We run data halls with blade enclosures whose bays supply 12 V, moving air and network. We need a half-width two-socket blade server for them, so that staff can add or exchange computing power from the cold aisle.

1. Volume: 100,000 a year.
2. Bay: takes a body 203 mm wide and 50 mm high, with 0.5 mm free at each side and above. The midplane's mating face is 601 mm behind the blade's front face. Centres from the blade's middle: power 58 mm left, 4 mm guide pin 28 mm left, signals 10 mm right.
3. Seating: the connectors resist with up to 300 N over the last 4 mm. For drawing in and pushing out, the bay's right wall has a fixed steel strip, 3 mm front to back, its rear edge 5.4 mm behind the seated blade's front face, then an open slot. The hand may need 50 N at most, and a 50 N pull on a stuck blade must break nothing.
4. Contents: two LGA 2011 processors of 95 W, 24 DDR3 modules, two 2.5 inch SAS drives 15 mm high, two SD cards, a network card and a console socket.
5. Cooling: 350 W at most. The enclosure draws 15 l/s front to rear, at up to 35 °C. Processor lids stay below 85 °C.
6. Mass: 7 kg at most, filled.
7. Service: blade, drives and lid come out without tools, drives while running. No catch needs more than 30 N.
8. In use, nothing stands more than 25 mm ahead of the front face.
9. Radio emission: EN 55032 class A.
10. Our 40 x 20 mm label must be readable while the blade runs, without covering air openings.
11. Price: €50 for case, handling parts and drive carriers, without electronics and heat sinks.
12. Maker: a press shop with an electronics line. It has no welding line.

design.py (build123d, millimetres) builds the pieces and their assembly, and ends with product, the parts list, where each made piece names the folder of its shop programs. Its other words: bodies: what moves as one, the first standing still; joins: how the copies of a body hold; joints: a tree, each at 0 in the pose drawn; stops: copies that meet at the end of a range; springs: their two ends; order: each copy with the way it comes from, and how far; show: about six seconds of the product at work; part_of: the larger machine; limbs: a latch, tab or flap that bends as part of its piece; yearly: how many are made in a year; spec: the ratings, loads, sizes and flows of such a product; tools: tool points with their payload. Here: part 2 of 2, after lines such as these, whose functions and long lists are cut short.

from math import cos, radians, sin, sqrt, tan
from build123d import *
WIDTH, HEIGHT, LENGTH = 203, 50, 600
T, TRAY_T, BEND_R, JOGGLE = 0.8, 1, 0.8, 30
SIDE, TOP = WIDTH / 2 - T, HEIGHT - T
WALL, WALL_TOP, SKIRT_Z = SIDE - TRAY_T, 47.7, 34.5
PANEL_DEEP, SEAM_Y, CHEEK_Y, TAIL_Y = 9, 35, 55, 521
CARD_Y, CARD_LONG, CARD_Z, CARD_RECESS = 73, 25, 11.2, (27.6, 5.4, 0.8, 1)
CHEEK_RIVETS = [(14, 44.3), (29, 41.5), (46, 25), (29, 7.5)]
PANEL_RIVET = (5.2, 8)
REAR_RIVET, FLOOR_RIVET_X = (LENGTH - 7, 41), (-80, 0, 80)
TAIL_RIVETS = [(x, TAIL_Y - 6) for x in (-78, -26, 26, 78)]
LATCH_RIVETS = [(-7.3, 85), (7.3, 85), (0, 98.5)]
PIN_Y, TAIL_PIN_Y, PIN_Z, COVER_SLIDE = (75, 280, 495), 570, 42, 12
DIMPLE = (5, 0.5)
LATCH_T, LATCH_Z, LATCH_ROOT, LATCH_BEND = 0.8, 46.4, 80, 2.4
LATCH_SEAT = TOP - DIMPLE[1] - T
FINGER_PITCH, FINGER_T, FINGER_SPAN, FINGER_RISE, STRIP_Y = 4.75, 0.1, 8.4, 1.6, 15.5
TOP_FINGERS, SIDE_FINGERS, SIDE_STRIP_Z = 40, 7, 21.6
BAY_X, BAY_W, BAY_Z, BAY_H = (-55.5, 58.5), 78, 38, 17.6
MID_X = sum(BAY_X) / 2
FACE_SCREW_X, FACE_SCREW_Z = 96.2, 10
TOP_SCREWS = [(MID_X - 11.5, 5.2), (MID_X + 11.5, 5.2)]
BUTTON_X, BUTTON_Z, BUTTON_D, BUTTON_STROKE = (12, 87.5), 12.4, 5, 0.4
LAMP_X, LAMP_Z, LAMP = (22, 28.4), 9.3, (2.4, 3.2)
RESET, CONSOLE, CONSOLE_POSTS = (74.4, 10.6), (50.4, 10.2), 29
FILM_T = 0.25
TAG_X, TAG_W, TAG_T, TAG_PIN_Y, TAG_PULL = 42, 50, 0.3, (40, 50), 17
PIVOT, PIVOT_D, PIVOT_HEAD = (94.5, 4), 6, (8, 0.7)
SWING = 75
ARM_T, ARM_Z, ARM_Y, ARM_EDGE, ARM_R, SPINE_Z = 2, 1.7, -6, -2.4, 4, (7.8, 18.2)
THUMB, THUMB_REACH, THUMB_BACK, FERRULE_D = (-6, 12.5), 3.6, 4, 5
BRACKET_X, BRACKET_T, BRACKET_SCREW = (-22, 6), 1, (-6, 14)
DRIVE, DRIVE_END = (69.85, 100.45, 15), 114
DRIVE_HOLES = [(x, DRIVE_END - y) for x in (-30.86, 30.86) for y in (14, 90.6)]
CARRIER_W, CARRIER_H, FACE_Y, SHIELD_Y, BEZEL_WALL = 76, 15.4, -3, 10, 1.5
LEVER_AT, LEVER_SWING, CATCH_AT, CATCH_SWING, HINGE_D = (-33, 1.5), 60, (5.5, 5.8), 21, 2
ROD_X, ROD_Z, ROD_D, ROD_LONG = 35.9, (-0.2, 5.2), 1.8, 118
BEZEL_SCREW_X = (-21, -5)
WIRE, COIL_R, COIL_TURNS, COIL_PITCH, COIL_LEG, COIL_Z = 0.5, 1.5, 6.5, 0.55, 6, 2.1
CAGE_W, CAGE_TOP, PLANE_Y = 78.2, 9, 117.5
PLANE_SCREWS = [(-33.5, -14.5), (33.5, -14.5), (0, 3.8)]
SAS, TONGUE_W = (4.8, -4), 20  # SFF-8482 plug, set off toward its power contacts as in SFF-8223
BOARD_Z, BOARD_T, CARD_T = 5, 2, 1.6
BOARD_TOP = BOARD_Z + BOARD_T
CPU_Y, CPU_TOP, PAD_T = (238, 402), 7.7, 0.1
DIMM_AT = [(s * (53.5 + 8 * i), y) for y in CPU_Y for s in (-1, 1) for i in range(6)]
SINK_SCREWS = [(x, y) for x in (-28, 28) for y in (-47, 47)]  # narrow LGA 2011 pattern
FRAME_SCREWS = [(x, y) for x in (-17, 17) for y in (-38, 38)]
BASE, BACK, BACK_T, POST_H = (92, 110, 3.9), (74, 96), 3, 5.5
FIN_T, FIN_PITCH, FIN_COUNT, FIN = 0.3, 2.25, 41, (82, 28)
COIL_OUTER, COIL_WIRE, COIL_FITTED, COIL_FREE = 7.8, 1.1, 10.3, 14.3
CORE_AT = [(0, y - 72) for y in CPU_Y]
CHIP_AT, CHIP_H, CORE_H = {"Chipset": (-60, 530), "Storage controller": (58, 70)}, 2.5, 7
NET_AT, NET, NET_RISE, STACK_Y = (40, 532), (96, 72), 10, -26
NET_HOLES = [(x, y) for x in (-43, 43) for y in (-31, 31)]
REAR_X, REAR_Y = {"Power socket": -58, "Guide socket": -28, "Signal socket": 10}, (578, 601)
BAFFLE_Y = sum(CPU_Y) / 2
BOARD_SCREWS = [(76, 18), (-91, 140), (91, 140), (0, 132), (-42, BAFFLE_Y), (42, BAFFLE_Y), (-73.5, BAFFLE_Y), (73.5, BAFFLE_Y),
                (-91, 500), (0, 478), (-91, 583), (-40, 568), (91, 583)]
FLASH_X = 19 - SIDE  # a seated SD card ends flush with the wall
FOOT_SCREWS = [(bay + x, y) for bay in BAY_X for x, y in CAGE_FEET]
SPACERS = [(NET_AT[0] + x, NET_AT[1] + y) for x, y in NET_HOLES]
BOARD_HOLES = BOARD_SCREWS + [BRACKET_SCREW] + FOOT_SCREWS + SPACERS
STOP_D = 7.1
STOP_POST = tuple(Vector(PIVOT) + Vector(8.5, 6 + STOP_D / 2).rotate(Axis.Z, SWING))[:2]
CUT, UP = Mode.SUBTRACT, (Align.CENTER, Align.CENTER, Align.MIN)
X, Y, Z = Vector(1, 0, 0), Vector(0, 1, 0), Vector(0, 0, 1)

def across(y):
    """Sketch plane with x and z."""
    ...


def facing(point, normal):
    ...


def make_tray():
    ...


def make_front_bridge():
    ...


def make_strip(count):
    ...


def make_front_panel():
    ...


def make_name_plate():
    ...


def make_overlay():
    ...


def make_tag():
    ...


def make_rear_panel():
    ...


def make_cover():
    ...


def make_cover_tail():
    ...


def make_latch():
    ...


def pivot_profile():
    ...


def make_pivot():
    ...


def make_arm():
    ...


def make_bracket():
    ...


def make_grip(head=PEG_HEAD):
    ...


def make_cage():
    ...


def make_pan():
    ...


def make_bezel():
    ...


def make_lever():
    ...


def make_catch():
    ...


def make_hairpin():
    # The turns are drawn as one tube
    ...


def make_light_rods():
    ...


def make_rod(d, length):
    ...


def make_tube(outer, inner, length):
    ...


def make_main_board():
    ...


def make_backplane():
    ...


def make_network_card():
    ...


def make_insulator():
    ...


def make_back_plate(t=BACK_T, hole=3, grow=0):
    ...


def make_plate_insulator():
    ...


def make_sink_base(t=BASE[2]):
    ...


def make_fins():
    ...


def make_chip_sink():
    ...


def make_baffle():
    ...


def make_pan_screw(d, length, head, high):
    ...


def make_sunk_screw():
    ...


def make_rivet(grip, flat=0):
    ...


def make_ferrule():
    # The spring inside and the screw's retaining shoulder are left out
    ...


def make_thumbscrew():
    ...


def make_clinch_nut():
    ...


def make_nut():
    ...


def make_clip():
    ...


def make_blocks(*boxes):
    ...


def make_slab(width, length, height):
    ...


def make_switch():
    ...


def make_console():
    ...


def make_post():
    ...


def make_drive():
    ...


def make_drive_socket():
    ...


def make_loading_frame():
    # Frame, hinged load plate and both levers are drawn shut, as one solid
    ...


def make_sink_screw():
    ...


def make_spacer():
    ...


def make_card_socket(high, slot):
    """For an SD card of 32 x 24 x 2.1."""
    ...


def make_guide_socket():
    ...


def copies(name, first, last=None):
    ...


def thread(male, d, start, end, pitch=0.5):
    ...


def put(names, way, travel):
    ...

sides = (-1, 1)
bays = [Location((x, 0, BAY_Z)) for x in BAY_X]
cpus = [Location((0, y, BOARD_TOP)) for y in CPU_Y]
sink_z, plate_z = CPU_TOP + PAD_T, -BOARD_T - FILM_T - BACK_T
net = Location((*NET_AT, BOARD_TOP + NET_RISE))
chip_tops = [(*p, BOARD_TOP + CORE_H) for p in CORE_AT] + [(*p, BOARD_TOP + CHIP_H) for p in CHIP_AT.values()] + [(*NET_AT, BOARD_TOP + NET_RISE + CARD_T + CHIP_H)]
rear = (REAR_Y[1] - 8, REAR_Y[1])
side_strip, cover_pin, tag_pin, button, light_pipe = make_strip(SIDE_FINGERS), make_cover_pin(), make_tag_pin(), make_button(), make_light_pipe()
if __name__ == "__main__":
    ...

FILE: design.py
    cage, backplane, pan, bezel, lever, catch, hairpin = make_cage(), make_backplane(), make_pan(), make_bezel(), make_lever(), make_catch(), make_hairpin()
    back_plate, sink_base, fins, chip_sink, baffle = make_back_plate(), make_sink_base(), make_fins(), make_chip_sink(), make_baffle()
    light_rods, coil = make_light_rods(), make_tube(COIL_OUTER, COIL_OUTER - 2 * COIL_WIRE, COIL_FITTED)

    screw, short_screw, tapping_screw, sunk_screw = make_pan_screw(3, 6, 5.6, 2.4), make_pan_screw(3, 4, 5.6, 2.4), make_pan_screw(2.2, 6.5, 4.2, 1.8), make_sunk_screw()
    cover_rivet, rivet, long_rivet, standoff, hinge_pin = make_rivet(2 * T, DIMPLE[1]), make_rivet(2 * T), make_rivet(T + TRAY_T), make_tube(4.2, 3, BOARD_Z), make_rod(HINGE_D, 15)
    switch, plunger, post, drive, drive_socket = make_switch(), make_rod(2.5, 6.5), make_post(), make_drive(), make_drive_socket()
    wave_washer = make_tube(12, 6.4, 0.5)  # its wave, 1.6 high when free, is squeezed to 0.7 under the arm and is drawn flat
    plate_film, stud, nut = make_plate_insulator(), make_rod(3, 10), make_nut()
    loading_frame, sink_screw, clip, spacer = make_loading_frame(), make_sink_screw(), make_clip(), make_spacer()
    # LGA 2011 socket and package, and the 240-contact DDR3 module of JEDEC MO-269 in its latched slot
    cpu_socket = make_blocks(((-25.5, 25.5), (-29.25, 29.25), (0, 4.4)), ((-22.55, 22.55), (-26.3, 26.3), (3.2, 5), CUT))
    processor = make_blocks(((-22.5, 22.5), (-26.25, 26.25), (3.2, 4.4)), ((-21, 21), (-24.5, 24.5), (4.4, CPU_TOP - 1.8)), ((-18, 18), (-21, 21), (4.4, CPU_TOP)))
    dimm = make_blocks(((-0.635, 0.635), (-66.675, 66.675), (2.4, 32.4)), ((-1.9, 1.9), (-61, 61), (9, 30)), *[((-1, 1), (s * 64.5, s * 67), (18.2, 21.2), CUT) for s in sides])
    dimm_slot = make_blocks(((-3.2, 3.2), (-72, 72), (0, 6)), *[((-2.8, 2.8), (s * 66.8, s * 74), (0, 25)) for s in sides],
                            ((-0.7, 0.7), (-66.8, 66.8), (2.4, 7), CUT), *[((-1, 1), (s * 66.1, s * 67), (18.3, 20)) for s in sides])
    edge_socket = make_blocks(((-12.5, 12.5), (-3.7, 3.7), (0, 11)), ((-TONGUE_W / 2 - 0.2, TONGUE_W / 2 + 0.2), (-0.9, 0.9), (3.3, 11), CUT))
    regulator, chip, grease = make_slab(40, 26, CORE_H), make_slab(27, 27, CHIP_H), make_slab(36, 42, PAD_T)

    assembly = Compound(children=[
        Location() * make_tray(),  # Tray-1
        Location() * make_front_bridge(),  # Front bridge-1
        Location() * make_front_panel(),  # Front panel-1
        Location() * make_rear_panel(),  # Rear panel-1
        Location() * make_cover(),  # Cover-1
        Location() * make_cover_tail(),  # Cover tail-1
        Location() * make_latch(),  # Cover latch-1
        *[facing((s * (SIDE - T), y, PIN_Z), -s * X) * cover_pin for y in (*PIN_Y, TAIL_PIN_Y) for s in sides],  # Cover pin
        *[Location((TAG_X, y, TRAY_T)) * tag_pin for y in TAG_PIN_Y],  # Tag pin
        *[Location((x, y, TOP)) * cover_rivet for x, y in LATCH_RIVETS + TAIL_RIVETS],  # Cover rivet
        *[facing((s * WIDTH / 2, *PANEL_RIVET), s * X) * rivet for s in sides],  # Rivet
        *[facing((s * SIDE, y, z), s * X) * long_rivet for s in sides for y, z in CHEEK_RIVETS],  # Long rivet
        *[facing((s * WALL, *REAR_RIVET), s * X) * long_rivet for s in sides],  # Long rivet
        *[facing((x, REAR_RIVET[0], 0), -Z) * long_rivet for x in FLOOR_RIVET_X],  # Long rivet
        Location((0, STRIP_Y, TOP)) * make_strip(TOP_FINGERS),  # Top shield strip-1
        *[Plane((s * SIDE, STRIP_Y, SIDE_STRIP_Z), Z, s * X).location * side_strip for s in sides],  # Side shield strip
        *[facing((s * FACE_SCREW_X, 0, FACE_SCREW_Z), -Y) * sunk_screw for s in sides],  # Sunk screw
        *[Location((x, y, HEIGHT)) * sunk_screw for x, y in TOP_SCREWS],  # Sunk screw
        Plane((MID_X, 0, 41.4), X, -Y).location * make_name_plate(),  # Name plate-1
        across(0).location * make_overlay(),  # Control overlay-1
        Location((TAG_X, 0, TRAY_T)) * make_tag(),  # Asset tag-1
        Location() * make_arm(),  # Ejector arm-1
        Location() * make_grip(),  # Ejector grip-1
        Location(PIVOT) * make_pivot(),  # Ejector pivot-1
        Location((*PIVOT, TRAY_T)) * wave_washer,  # Wave washer-1
        facing((THUMB[0], 0, THUMB[1]), -Y) * make_ferrule(),  # Thumbscrew ferrule-1
        facing((THUMB[0], 0, THUMB[1]), -Y) * make_thumbscrew(),  # Thumbscrew-1
        Location() * make_bracket(),  # Nut bracket-1
        facing((THUMB[0], T + BRACKET_T, THUMB[1]), Y) * make_clinch_nut(),  # Clinch nut-1
        *[facing((x, 0, BUTTON_Z), -Y) * button for x in BUTTON_X],  # Button
        *[Location((x, 0, 0)) * switch for x in BUTTON_X],  # Switch
        *[facing((x, 1, BUTTON_Z), Y) * plunger for x in BUTTON_X],  # Switch plunger
        *[Location((x, 0, 0)) * light_pipe for x in LAMP_X],  # Light pipe
        Location((CONSOLE[0], 0, 0)) * make_console(),  # Console socket-1
        *[facing((CONSOLE[0] + s * CONSOLE_POSTS / 2, 0, CONSOLE[1]), -Y) * post for s in sides],  # Console post
        *[Location(p) * standoff for p in BOARD_HOLES],  # Standoff
        Location(STOP_POST) * make_tube(STOP_D, 4, 4),  # Stop post-1
        Location((0, 0, TRAY_T)) * make_insulator(),  # Insulator-1
        Location((0, 0, BOARD_Z)) * make_main_board(),  # Main board-1
        *[Location((*p, BOARD_TOP + t)) * screw for t, places in ((0, BOARD_SCREWS), (BRACKET_T, [BRACKET_SCREW]), (T, FOOT_SCREWS)) for p in places],  # Screw
        *[net * Location((*p, CARD_T)) * screw for p in NET_HOLES],  # Screw
        *[cpu * cpu_socket for cpu in cpus],  # Processor socket
        *[cpu * processor for cpu in cpus],  # Processor
        *[cpu * loading_frame for cpu in cpus],  # Loading frame
        *[cpu * Location((0, 0, -BOARD_T - FILM_T)) * plate_film for cpu in cpus],  # Plate insulator
        *[cpu * Location((0, 0, plate_z)) * back_plate for cpu in cpus],  # Back plate
        *[cpu * Location((*p, plate_z)) * stud for cpu in cpus for p in FRAME_SCREWS],  # Stud
        *[cpu * Location((*p, 1.5)) * nut for cpu in cpus for p in FRAME_SCREWS],  # Nut
        *[cpu * Location((0, 0, CPU_TOP)) * grease for cpu in cpus],  # Thermal pad
        *[cpu * Location((0, 0, sink_z)) * sink_base for cpu in cpus],  # Heat sink base
        *[cpu * Plane((-(FIN_COUNT - 1) * FIN_PITCH / 2 - FIN_T / 2, 0, sink_z + BASE[2]), Y, X).location * fins for cpu in cpus],  # Heat sink fins
        *[cpu * Location((*p, POST_H)) * sink_screw for cpu in cpus for p in SINK_SCREWS],  # Sink screw
        *[cpu * Location((*p, sink_z + BASE[2])) * coil for cpu in cpus for p in SINK_SCREWS],  # Sink spring
        *[cpu * Location((*p, POST_H + 1.22)) * clip for cpu in cpus for p in SINK_SCREWS],  # Clip
        *[Location((*p, BOARD_TOP)) * dimm_slot for p in DIMM_AT],  # Memory slot
        *[Location((*p, BOARD_TOP)) * dimm for p in DIMM_AT],  # Memory module
        *[Location((0, BAFFLE_Y, 0), turn) * baffle for turn in (0, 180)],  # Air baffle
        *[Location((*p, BOARD_TOP)) * regulator for p in CORE_AT],  # Core regulator
        Location((*CHIP_AT["Chipset"], BOARD_TOP)) * chip,  # Chipset-1
        Location((*CHIP_AT["Storage controller"], BOARD_TOP)) * chip,  # Storage controller-1
        net * Location((0, 0, CARD_T)) * chip,  # Network controller-1
        *[Location(p) * chip_sink for p in chip_tops],  # Chip sink
        net * make_network_card(),  # Network card-1
        *[Location((*p, BOARD_TOP)) * spacer for p in SPACERS],  # Spacer
        net * Location((0, STACK_Y, -NET_RISE)) * make_blocks(((-24, 24), (-3.5, 3.5), (0, 6)), ((-22.2, 22.2), (-1.7, 1.7), (2, 6), CUT)),  # Stacking socket-1
        net * Location((0, STACK_Y, -NET_RISE)) * make_blocks(((-24, 24), (-3.5, 3.5), (6.3, NET_RISE)), ((-22, 22), (-1.5, 1.5), (2.3, 7))),  # Stacking plug-1
        Location((REAR_X["Power socket"], 0, BOARD_TOP)) * make_blocks(((-17, 17), REAR_Y, (0, 13)), *[((x - 1, x + 1), rear, (2, 11), CUT) for x in (-12, -4, 4, 12)]),  # Power socket-1
        Location((REAR_X["Guide socket"], 0, BOARD_TOP)) * make_guide_socket(),  # Guide socket-1
        Location((REAR_X["Signal socket"], 0, BOARD_TOP)) * make_blocks(((-25, 25), REAR_Y, (0, 13)), ((-23.5, 23.5), rear, (1.5, 11.5), CUT)),  # Signal socket-1
        Location((FLASH_X, CARD_Y, BOARD_TOP)) * make_card_socket(5.6, CARD_Z - BOARD_TOP),  # Upper card socket-1
        Location((FLASH_X, CARD_Y, BOARD_Z), (180, 0, 0)) * make_card_socket(2.9, 1.45),  # Lower card socket-1
        *[Location((x, PLANE_Y + CARD_T / 2, BOARD_TOP)) * edge_socket for x in BAY_X],  # Edge socket
        *[bay * cage for bay in bays],  # Drive cage
        *[bay * across(PLANE_Y + CARD_T).location * backplane for bay in bays],  # Backplane
        *[bay * drive_socket for bay in bays],  # Drive socket
        *[bay * facing((x, PLANE_Y + CARD_T, z), Y) * short_screw for bay in bays for x, z in PLANE_SCREWS],  # Short screw
        *[bay * pan for bay in bays],  # Carrier pan
        *[bay * bezel for bay in bays],  # Carrier bezel
        *[bay * lever for bay in bays],  # Carrier lever
        *[bay * catch for bay in bays],  # Carrier catch
        *[bay * Location((*p, -7.5)) * hinge_pin for bay in bays for p in (LEVER_AT, CATCH_AT)],  # Hinge pin
        *[bay * Location((*p, COIL_Z)) * hairpin for bay in bays for p in (LEVER_AT, CATCH_AT)],  # Hairpin spring
        *[bay * Location((ROD_X, 0, 0)) * light_rods for bay in bays],  # Light rod
        *[bay * facing((x, SHIELD_Y + T, 0), Y) * tapping_screw for bay in bays for x in BEZEL_SCREW_X],  # Tapping screw
        *[bay * drive for bay in bays],  # Drive
        *[bay * facing((x, y, -DRIVE[2] / 2 - T), -Z) * sunk_screw for bay in bays for x, y in DRIVE_HOLES],  # Sunk screw
        facing(PIVOT, -Z) * sunk_screw,  # Sunk screw-13
    ])

STEEL, PLASTIC = "galvanised steel DX51D", "PC-ABS V0"
ZINC, SILVER, BLACK = "zinc steel", "#c9cacc plastic", "black plastic"

MADE = {
    "Tray": (STEEL, ZINC), "Front bridge": (STEEL, ZINC), "Rear panel": (STEEL, ZINC), "Cover": (STEEL, ZINC), "Cover tail": (STEEL, ZINC),
    "Front panel": ("steel DC01", "#a6a6a2 paint"), "Cover latch": ("stainless spring steel 301", "stainless steel"),
    "Top shield strip": ("stainless spring steel 301", "stainless steel"), "Side shield strip": ("stainless spring steel 301", "stainless steel"),
    "Cover pin": ("cold-heading steel C10C", ZINC), "Tag pin": ("cold-heading steel C10C", ZINC), "Ejector pivot": ("cold-heading steel C10C", ZINC),
    "Nut bracket": (STEEL, ZINC), "Ejector arm": ("alloy steel 42CrMo4", ZINC), "Ejector grip": (PLASTIC, "#2c5868 plastic"),
    "Name plate": ("PC", SILVER), "Control overlay": ("PC", SILVER), "Asset tag": ("PET", "white plastic"), "Insulator": ("PC V0", BLACK), "Plate insulator": ("PC V0", BLACK),
    "Button": ("PC", "clear"), "Light pipe": ("PC", "clear"), "Light rod": ("PC", "clear"), "Air baffle": (PLASTIC, BLACK),
    "Main board": ("FR4", "green"), "Backplane": ("FR4", "green"), "Network card": ("FR4", "green"), "Back plate": (STEEL, ZINC),
    "Heat sink base": ("copper", "copper"), "Heat sink fins": ("aluminium 1050-H14", "nickel"), "Sink spring": ("spring steel", "steel"),
    "Chip sink": ("aluminium 6063-T6", "black anodised aluminium"), "Drive cage": (STEEL, ZINC), "Carrier pan": (STEEL, ZINC),
    "Carrier bezel": (PLASTIC, "#b9babb plastic"), "Carrier lever": ("PA6-GF30 V0", SILVER), "Carrier catch": (PLASTIC, "#b9babb plastic"),
    "Hairpin spring": ("stainless spring steel 301", "stainless steel"),
}
pieces = {name: {"folder": name.lower().replace(" ", "_"), "material": material, "finish": finish} for name, (material, finish) in MADE.items()}
for name in ("Cover latch", "Top shield strip", "Side shield strip", "Hairpin spring"):
    pieces[name]["flexible"] = True


def bought(name, material, finish, grams, *threads):
    return {"bought": name, "material": material, "finish": finish, "grams": grams, **({"threads": list(threads)} if threads else {})}


CAPTIVE, SWITCH = "spring-loaded floating captive thumbscrew M3, flare-in", "right-angle surface-mount push switch 12 V 50 mA, 2.5 N"
pieces |= {
    "Screw": {"bought": "ISO7045 M3x6"}, "Short screw": {"bought": "ISO7045 M3x4"}, "Tapping screw": {"bought": "TAPPING 2.2x6.5"},
    "Standoff": {"bought": "STANDOFF M3x5"}, "Stop post": {"bought": "STANDOFF M4x4"}, "Wave washer": {"bought": "DIN137 M6"}, "Clip": {"bought": "DIN6799 4"},
    "Clinch nut": {"bought": "CLINCH M3"}, "Stud": {"bought": "STUD M3x10"}, "Nut": {"bought": "ISO4032 M3"},
    "Sunk screw": bought("undercut countersunk screw M3 x 4, cross recess, thread lock", "steel", ZINC, 0.3, thread(True, 3, (0, 0, -0.6), (0, 0, -4))),
    "Hinge pin": bought("knurled pin 2 x 15", "stainless steel", "stainless steel", 0.4),
    "Rivet": bought("countersunk blind rivet 2.4 x 4, grip 1.6", "steel", ZINC, 0.2),
    "Cover rivet": bought("flat-head semi-tubular rivet 2.4 x 3.5", "steel", ZINC, 0.2),
    "Long rivet": bought("countersunk blind rivet 2.4 x 5, grip 1.8", "steel", ZINC, 0.2),
    "Thumbscrew": bought(CAPTIVE, "stainless steel", "stainless steel", 5, thread(True, 3, (0, 0, 4), (0, 0, -THUMB_REACH))),
    "Thumbscrew ferrule": bought(CAPTIVE, "stainless steel", "stainless steel", 3),
    "Spacer": bought("hexagon spacer M3 x 10, male and female", "brass", "nickel", 1.8, thread(True, 3, (0, 0, 0), (0, 0, -6)), thread(False, 3, (0, 0, NET_RISE), (0, 0, NET_RISE - 6))),
    "Sink screw": bought("heat sink shoulder screw M4, shoulder 5 x 16.5, cross recess", "steel", "nickel", 4, thread(True, 4, (0, 0, 0), (0, 0, -4.5), 0.7)),
    "Switch": bought(SWITCH, "PBT", BLACK, 0.6), "Switch plunger": bought(SWITCH, "PC", "clear", 0.1),
    "Console socket": bought("console socket, 36 ribbon contacts, right angle", "steel", "nickel", 8,
                             *[thread(False, 2.5, (s * CONSOLE_POSTS / 2, T, CONSOLE[1]), (s * CONSOLE_POSTS / 2, T + 5, CONSOLE[1]), 0.45) for s in (-1, 1)]),
    "Console post": bought("slotted jack post M2.5", "brass", "nickel", 0.4, thread(True, 2.5, (0, 0, 0), (0, 0, -4.5), 0.45)),
    "Processor socket": bought("LGA 2011 socket", "LCP", BLACK, 15),
    "Processor": bought("processor chip, LGA 2011, 95 W", "copper", "nickel", 45),
    "Loading frame": bought("narrow LGA 2011 loading frame with load plate and levers", "stainless steel", "stainless steel", 85,
                            *[thread(False, 4, (x, y, POST_H), (x, y, 0), 0.7) for x, y in SINK_SCREWS]),
    "Thermal pad": bought("phase-change thermal pad 36 x 42 x 0.1, 5 W/mK", "silicone", "grey plastic", 0.4),
    "Memory slot": bought("DDR3 DIMM slot, 240 contacts, with end latches", "LCP", BLACK, 8),
    "Memory module": bought("DDR3 registered DIMM 16 GB, 3 W", "FR4", "green", 20),
    "Core regulator": bought("multiphase regulator module 12 V to 1.2 V 120 A, loss 8 W", "epoxy", BLACK, 25),
    "Chipset": bought("chipset chip, BGA 27 x 27, 6 W", "epoxy", BLACK, 4),
    "Storage controller": bought("SAS RAID controller chip, BGA 27 x 27, 5 W", "epoxy", BLACK, 4),
    "Network controller": bought("4 x 10 Gb/s network controller chip, BGA 27 x 27, 8 W", "epoxy", BLACK, 4),
    "Stacking socket": bought("mezzanine stacking socket, 80 contacts", "LCP", BLACK, 3), "Stacking plug": bought("mezzanine stacking plug, 80 contacts", "LCP", BLACK, 3),
    "Power socket": bought("right-angle midplane power socket, 4 blades of 30 A", "LCP", BLACK, 16),
    "Signal socket": bought("right-angle midplane signal socket, 2 mm grid", "LCP", "grey plastic", 18),
    "Guide socket": bought("midplane guide socket for a pin of 4", "zinc", "nickel", 14),
    "Upper card socket": bought("push-push SD card socket, raised", "LCP", BLACK, 3), "Lower card socket": bought("push-push SD card socket, low", "LCP", BLACK, 2),
    "Edge socket": bought("card edge socket, 36 contacts at 1.0", "LCP", BLACK, 2),
    "Drive socket": bought("SAS receptacle SFF-8482, 29 contacts, vertical", "LCP", BLACK, 3),
    "Drive": bought("2.5 inch SAS drive, 15 mm, 8 W", "aluminium", "aluminium", 210,
                    *[thread(False, 3, (x, y, -DRIVE[2] / 2), (x, y, 4 - DRIVE[2] / 2)) for x, y in DRIVE_HOLES]),
}
pieces["Front bridge"]["threads"] = ([thread(False, 3, (s * FACE_SCREW_X, T, FACE_SCREW_Z), (s * FACE_SCREW_X, 2 * T + 1, FACE_SCREW_Z)) for s in (-1, 1)]
                                     + [thread(False, 3, (x, y, TOP), (x, y, TOP - T - 1)) for x, y in TOP_SCREWS])
for name in ("Cover pin", "Tag pin", "Ejector grip", "Thumbscrew ferrule", "Cover rivet", "Rivet", "Long rivet"):
    pieces[name]["set"] = True
pieces["Ejector pivot"]["threads"] = [thread(False, 3, (0, 0, TRAY_T), (0, 0, pivot_profile()[0][1]))]
pieces["Drive cage"]["threads"] = [thread(False, 3, (x, PLANE_Y, z), (x, PLANE_Y - T - 1, z)) for x, z in PLANE_SCREWS]

SCREWS, FOOT, CARD = copies("Screw", len(BOARD_HOLES)), len(BOARD_SCREWS) + 1, -len(NET_HOLES)
STANDOFFS, SLOTS = [*copies("Standoff", len(BOARD_HOLES)), "Stop post-1"], copies("Memory slot", len(DIMM_AT))
ON_BOARD = (copies("Processor socket", 2) + SLOTS + copies("Core regulator", 2) + copies("Switch", 2) + copies("Edge socket", 2)
            + ["Chipset-1", "Storage controller-1", "Stacking socket-1", "Console socket-1", "Power socket-1", "Signal socket-1", "Guide socket-1", "Upper card socket-1"])
COVER_PINS = copies("Cover pin", 8)
COOLED = ["Core regulator-1", "Core regulator-2", "Chipset-1", "Storage controller-1", "Network controller-1"]
bodies = {"frame": ["Tray-1"],
          "ejector": ["Ejector arm-1", "Ejector grip-1", "Thumbscrew ferrule-1"], "thumbscrew": ["Thumbscrew-1"],
          "cover": ["Cover-1", "Cover tail-1", "Cover latch-1", *copies("Cover rivet", 7), *COVER_PINS], "tag": ["Asset tag-1"]}
joins = [[c, "Tray-1", "press"] for c in STANDOFFS] + [["Clinch nut-1", "Nut bracket-1", "press"]]
joins += [[c, "Main board-1", "solder"] for c in ON_BOARD + ["Lower card socket-1"]] + [[c, "Network card-1", "solder"] for c in ("Network controller-1", "Stacking plug-1")]
joins += [[f"Memory module-{i + 1}", slot, "snap"] for i, slot in enumerate(SLOTS)]
joins += ([[c, "Cover-1", "stake"] for c in COVER_PINS[:6]] + [[c, "Cover tail-1", "stake"] for c in COVER_PINS[6:]] + [[c, "Tray-1", "stake"] for c in copies("Tag pin", 2)]
          + [[c, "Ejector arm-1", "stake"] for c in ("Thumbscrew ferrule-1", "Ejector grip-1")]
          + [[c, "Front bridge-1", "snap"] for c in ("Top shield strip-1", *copies("Side shield strip", 2))]
          + [[c, "Front panel-1", "glue"] for c in ("Name plate-1", "Control overlay-1")] + [["Insulator-1", "Tray-1", "glue"]]
          + [[f"Chip sink-{i + 1}", chip, "glue"] for i, chip in enumerate(COOLED)] + [[c, on, "rests"] for c in copies("Air baffle", 2) for on in ("Tray-1", "Main board-1")])
joints = [
    # The screw rides on the ejector, but its thread is the clinch nut's; after five and a half turns its spring lifts it the rest of the way
    {"name": "thumbscrew", "type": "screw", "on": "ejector", "moves": "thumbscrew", "at": [THUMB[0], 0, THUMB[1]], "axis": [0, -1, 0], "pitch": 0.5, "range": [0, THUMB_BACK * 720]},
    {"name": "ejector", "type": "hinge", "on": "frame", "moves": "ejector", "at": [*PIVOT, ARM_Z], "axis": [0, 0, 1], "range": [0, SWING], "after": {"thumbscrew": THUMB_BACK * 720},
     "holds_by": ["Thumbscrew-1", "Clinch nut-1"]},
    # Its pins hold the cover down in their L-slots, and it lifts off only at the rear end of its slide
    {"name": "cover", "type": "slide", "on": "frame", "moves": "cover", "at": [0, SEAM_Y, TOP], "axis": [0, 1, 0], "range": [0, COVER_SLIDE], "after": {"cover latch": LATCH_BEND},
     "lifts_off": True, "holds_by": ["Cover latch-1", "Front bridge-1"]},
    {"name": "tag", "type": "slide", "on": "frame", "moves": "tag", "at": [TAG_X, 0, TRAY_T], "axis": [0, -1, 0], "range": [0, TAG_PULL]}]
stops = [("ejector", 0, "Thumbscrew ferrule-1", "Front panel-1"), ("ejector", SWING, "Ejector arm-1", "Stop post-1"), ("cover", 0, "Cover pin-1", "Tray-1"),
         ("cover", COVER_SLIDE, "Cover pin-1", "Tray-1"), ("tag", 0, "Asset tag-1", "Tag pin-1"), ("tag", TAG_PULL, "Asset tag-1", "Tag pin-2")]
springs, plates, sinks, cages, carriers = [], [], [], [], []
for n, bay, button_x, key in zip((1, 2), BAY_X, BUTTON_X, ("power", "locator")):
    one = lambda name: f"{name}-{n}"
    two, four = (lambda name, skip=0: copies(name, skip + 2 * n - 1, skip + 2 * n)), (lambda name, skip=0: copies(name, skip + 4 * n - 3, skip + 4 * n))
    carrier, lever, catch = f"carrier {n}", f"lever {n}", f"catch {n}"
    bodies |= {carrier: [one("Carrier pan"), one("Carrier bezel"), one("Drive"), *two("Hinge pin"), *two("Hairpin spring"), one("Light rod"), *two("Tapping screw"), *four("Sunk screw", 4)],
               lever: [one("Carrier lever")], catch: [one("Carrier catch")], key: [one("Button"), one("Switch plunger")]}
    joins += [[c, one("Carrier bezel"), "press"] for c in two("Hinge pin")]
    joins += [[one("Button"), one("Switch plunger"), "press"], [one("Drive socket"), one("Backplane"), "solder"], [one("Heat sink fins"), one("Heat sink base"), "solder"],
              [one("Plate insulator"), one("Back plate"), "glue"], *[[c, one("Back plate"), "press"] for c in four("Stud")]]
    joins += [[one("Thermal pad"), one("Heat sink base"), "glue"]]  # it clings by its own tack
    joints += [{"name": carrier, "type": "slide", "on": "frame", "moves": carrier, "at": [bay, 0, BAY_Z], "axis": [0, -1, 0], "range": [0, 125], "comes_out": True, "after": {lever: LEVER_SWING}},
               {"name": lever, "type": "hinge", "on": carrier, "moves": lever, "at": [bay + LEVER_AT[0], LEVER_AT[1], BAY_Z], "axis": [0, 0, -1], "range": [0, LEVER_SWING],
                "after": {catch: CATCH_SWING}, "holds_by": [one("Carrier catch"), one("Carrier lever")]},
               {"name": catch, "type": "hinge", "on": carrier, "moves": catch, "at": [bay + CATCH_AT[0], CATCH_AT[1], BAY_Z], "axis": [0, 0, 1], "range": [0, CATCH_SWING]},
               {"name": key, "type": "slide", "on": "frame", "moves": key, "at": [button_x, 0, BUTTON_Z], "axis": [0, 1, 0], "range": [0, BUTTON_STROKE]}]
    stops += [(carrier, 0, one("Drive"), one("Drive socket")), (lever, 0, one("Carrier lever"), one("Carrier bezel")), (lever, LEVER_SWING, one("Carrier lever"), one("Carrier pan")),
              (catch, 0, one("Carrier catch"), one("Carrier bezel")), (catch, CATCH_SWING, one("Carrier catch"), one("Carrier bezel")),
              (key, BUTTON_STROKE, one("Switch plunger"), one("Switch"))]
    springs += [{"copy": copy, "from": [carrier, [bay + x + COIL_LEG, y + COIL_R, BAY_Z + COIL_Z]], "to": [body, [bay + x + COIL_LEG, y - COIL_R, BAY_Z + COIL_Z + COIL_TURNS * COIL_PITCH]]}
                for copy, body, (x, y) in zip(two("Hairpin spring"), (lever, catch), (LEVER_AT, CATCH_AT))]
    plates += [{"group": f"plate {n}", "steps": [{"put": [one("Back plate")]}, put(four("Stud"), -Z, 15), put(one("Plate insulator"), Z, 10)]}, put(f"@plate {n}", -Z, 15)]
    sinks += [{"group": f"sink {n}", "steps": [{"put": [one("Heat sink base")]}, put(one("Heat sink fins"), Z, 10), put(one("Thermal pad"), -Z, 10), put(four("Sink spring"), Z, 10),
                                               put(four("Sink screw"), Z, 30), put(four("Clip"), -X, 10)]}, put(f"@sink {n}", Z, 45)]
    cages += [{"group": f"backplane {n}", "steps": [{"put": [one("Backplane")]}, put(one("Drive socket"), -Y, 10)]},
              {"group": f"cage {n}", "steps": [{"put": [one("Drive cage")]}, put(f"@backplane {n}", Y, 20), put(copies("Short screw", 3 * n - 2, 3 * n), Y, 10)]}, put(f"@cage {n}", Z, 45)]
    carriers += [{"group": f"latch {n}", "steps": [{"put": [one("Carrier lever")]}, put(one("Carrier catch"), Z, 20)]},
                 {"group": f"bezel {n}", "steps": [{"put": [one("Carrier bezel")]}, put(two("Hairpin spring"), -Y, 20), put(f"@latch {n}", -Y, 20), put(two("Hinge pin"), Z, 20),
                                                  put(one("Light rod"), Y, 20)]},
                 {"group": carrier, "steps": [{"put": [one("Carrier pan")]}, put(f"@bezel {n}", -Y, 110), put(two("Tapping screw"), Y, 10),
                                              put(one("Drive"), Z, 20), put(four("Sunk screw", 4), -Z, 10)]}, put(f"@{carrier}", -Y, 130)]

order = [
    {"put": ["Tray-1"]}, put(STANDOFFS, -Z, 10), put("Insulator-1", Z, 55), put("Asset tag-1", Z, 55), put(copies("Tag pin", 2), Z, 10),
    put("Rear panel-1", Y, 20), put("Long rivet-9", -X, 10), put("Long rivet-10", X, 10), put(copies("Long rivet", 11, 13), -Z, 10),
    {"group": "board", "steps": [{"put": ["Main board-1"]}, put(ON_BOARD, Z, 10), put("Lower card socket-1", -Z, 10), put(copies("Switch plunger", 2), -Y, 10), put(copies("Button", 2), -Y, 10),
                                 put(copies("Chip sink", 4) + copies("Light pipe", 2), Z, 10), *plates, put(copies("Processor", 2), Z, 10), put(copies("Loading frame", 2), Z, 15), put(copies("Nut", 8), Z, 15)]},
    {"put": ["@board"], "path": [[0, 0, 1.5], [0, -10, 0], [0, 0, 55]]},
    {"group": "bracket", "steps": [{"put": ["Nut bracket-1"]}, put("Clinch nut-1", Y, 10)]}, put("@bracket", Z, 45),
    put(SCREWS[:FOOT] + copies("Spacer", 4), Z, 45), *sinks, put(copies("Memory module", len(DIMM_AT)), Z, 45),
    {"group": "network", "steps": [{"put": ["Network card-1"]}, put("Stacking plug-1", -Z, 10), put("Network controller-1", Z, 10), put("Chip sink-5", Z, 10)]},
    put("@network", Z, 45), put(SCREWS[CARD:], Z, 35), *cages, put(SCREWS[FOOT:CARD], Z, 45), put(copies("Air baffle", 2), Z, 45),
    put("Front bridge-1", Z, 55), put(copies("Long rivet", 4), -X, 10), put(copies("Long rivet", 5, 8), X, 10),
    put("Top shield strip-1", Z, 10), put("Side shield strip-1", -X, 10), put("Side shield strip-2", X, 10),
    *carriers,
    {"group": "panel", "steps": [{"put": ["Front panel-1"]}, put(["Name plate-1", "Control overlay-1"], -Y, 10)]},
    put("@panel", -Y, 20), put("Rivet-1", -X, 10), put("Rivet-2", X, 10), put(copies("Sunk screw", 2) + copies("Console post", 2), -Y, 10), put(copies("Sunk screw", 3, 4), Z, 10),
    {"group": "ejector", "steps": [{"put": ["Ejector arm-1"]}, put("Ejector grip-1", -Y, 20), put(["Thumbscrew ferrule-1", "Thumbscrew-1"], -Y, 20),
                                   put("Ejector pivot-1", Z, 10), put("Wave washer-1", -Z, 10)]},
    put("@ejector", -Y, 20), put("Sunk screw-13", -Z, 10),
    {"group": "cover", "steps": [{"put": ["Cover-1"]}, put("Cover latch-1", -Z, 20), put("Cover tail-1", Y, 20), put(copies("Cover rivet", 7), Z, 10),
                                 put(COVER_PINS[::2], X, 10), put(COVER_PINS[1::2], -X, 10)]},
    {"put": ["@cover"], "path": [[0, COVER_SLIDE, 0], [0, 0, 25]]}]

product = {
    "name": "Half-width two-socket blade server", "yearly": 100000, "part_of": "blade enclosure",
    "pieces": pieces, "bodies": bodies, "joins": joins, "joints": joints, "springs": springs, "order": order,
    "stops": [{"joint": joint, "at": at, "between": [a, b]} for joint, at, a, b in stops],
    "limbs": [{"name": "cover latch", "of": "Cover latch-1", "box": [[-15, 20, 40], [15, LATCH_ROOT, HEIGHT]], "at": [0, LATCH_ROOT, LATCH_SEAT - LATCH_T / 2], "axis": [1, 0, 0], "range": [0, LATCH_BEND]}],
    "show": [{"move": {"power": BUTTON_STROKE}, "seconds": 0.2}, {"light": True, "move": {"power": 0}, "seconds": 0.5},
             {"move": {"catch 1": CATCH_SWING}, "seconds": 0.3}, {"move": {"lever 1": LEVER_SWING}, "seconds": 0.6}, {"move": {"carrier 1": 90}, "seconds": 1.2},
             {"move": {"thumbscrew": THUMB_BACK * 720}, "seconds": 1}, {"move": {"ejector": SWING}, "seconds": 1.2}, {"move": {"cover latch": LATCH_BEND}, "seconds": 0.3},
             {"move": {"cover": COVER_SLIDE, "tag": TAG_PULL}, "seconds": 0.9}],
    "spec": {"size": [207, 620, 51], "grams": 6100, "volts": 12, "watts": 350, "mates": [["Drive-1", "drive 2.5"]],  # size: over claw, thumbscrew and shield fingers
             "swap": {"pull": [0, -1, 0], "grip": "Ejector grip-1", "release": "ejector", "tools": False, "undo": ["Thumbscrew-1"]},
             "air": {"in": [0, -1, 0], "watts": 350, "rise": 20, "inlet": 35, "m_s": 3},
             "loads": [{"joint": "ejector", "newtons": 50}]},
}
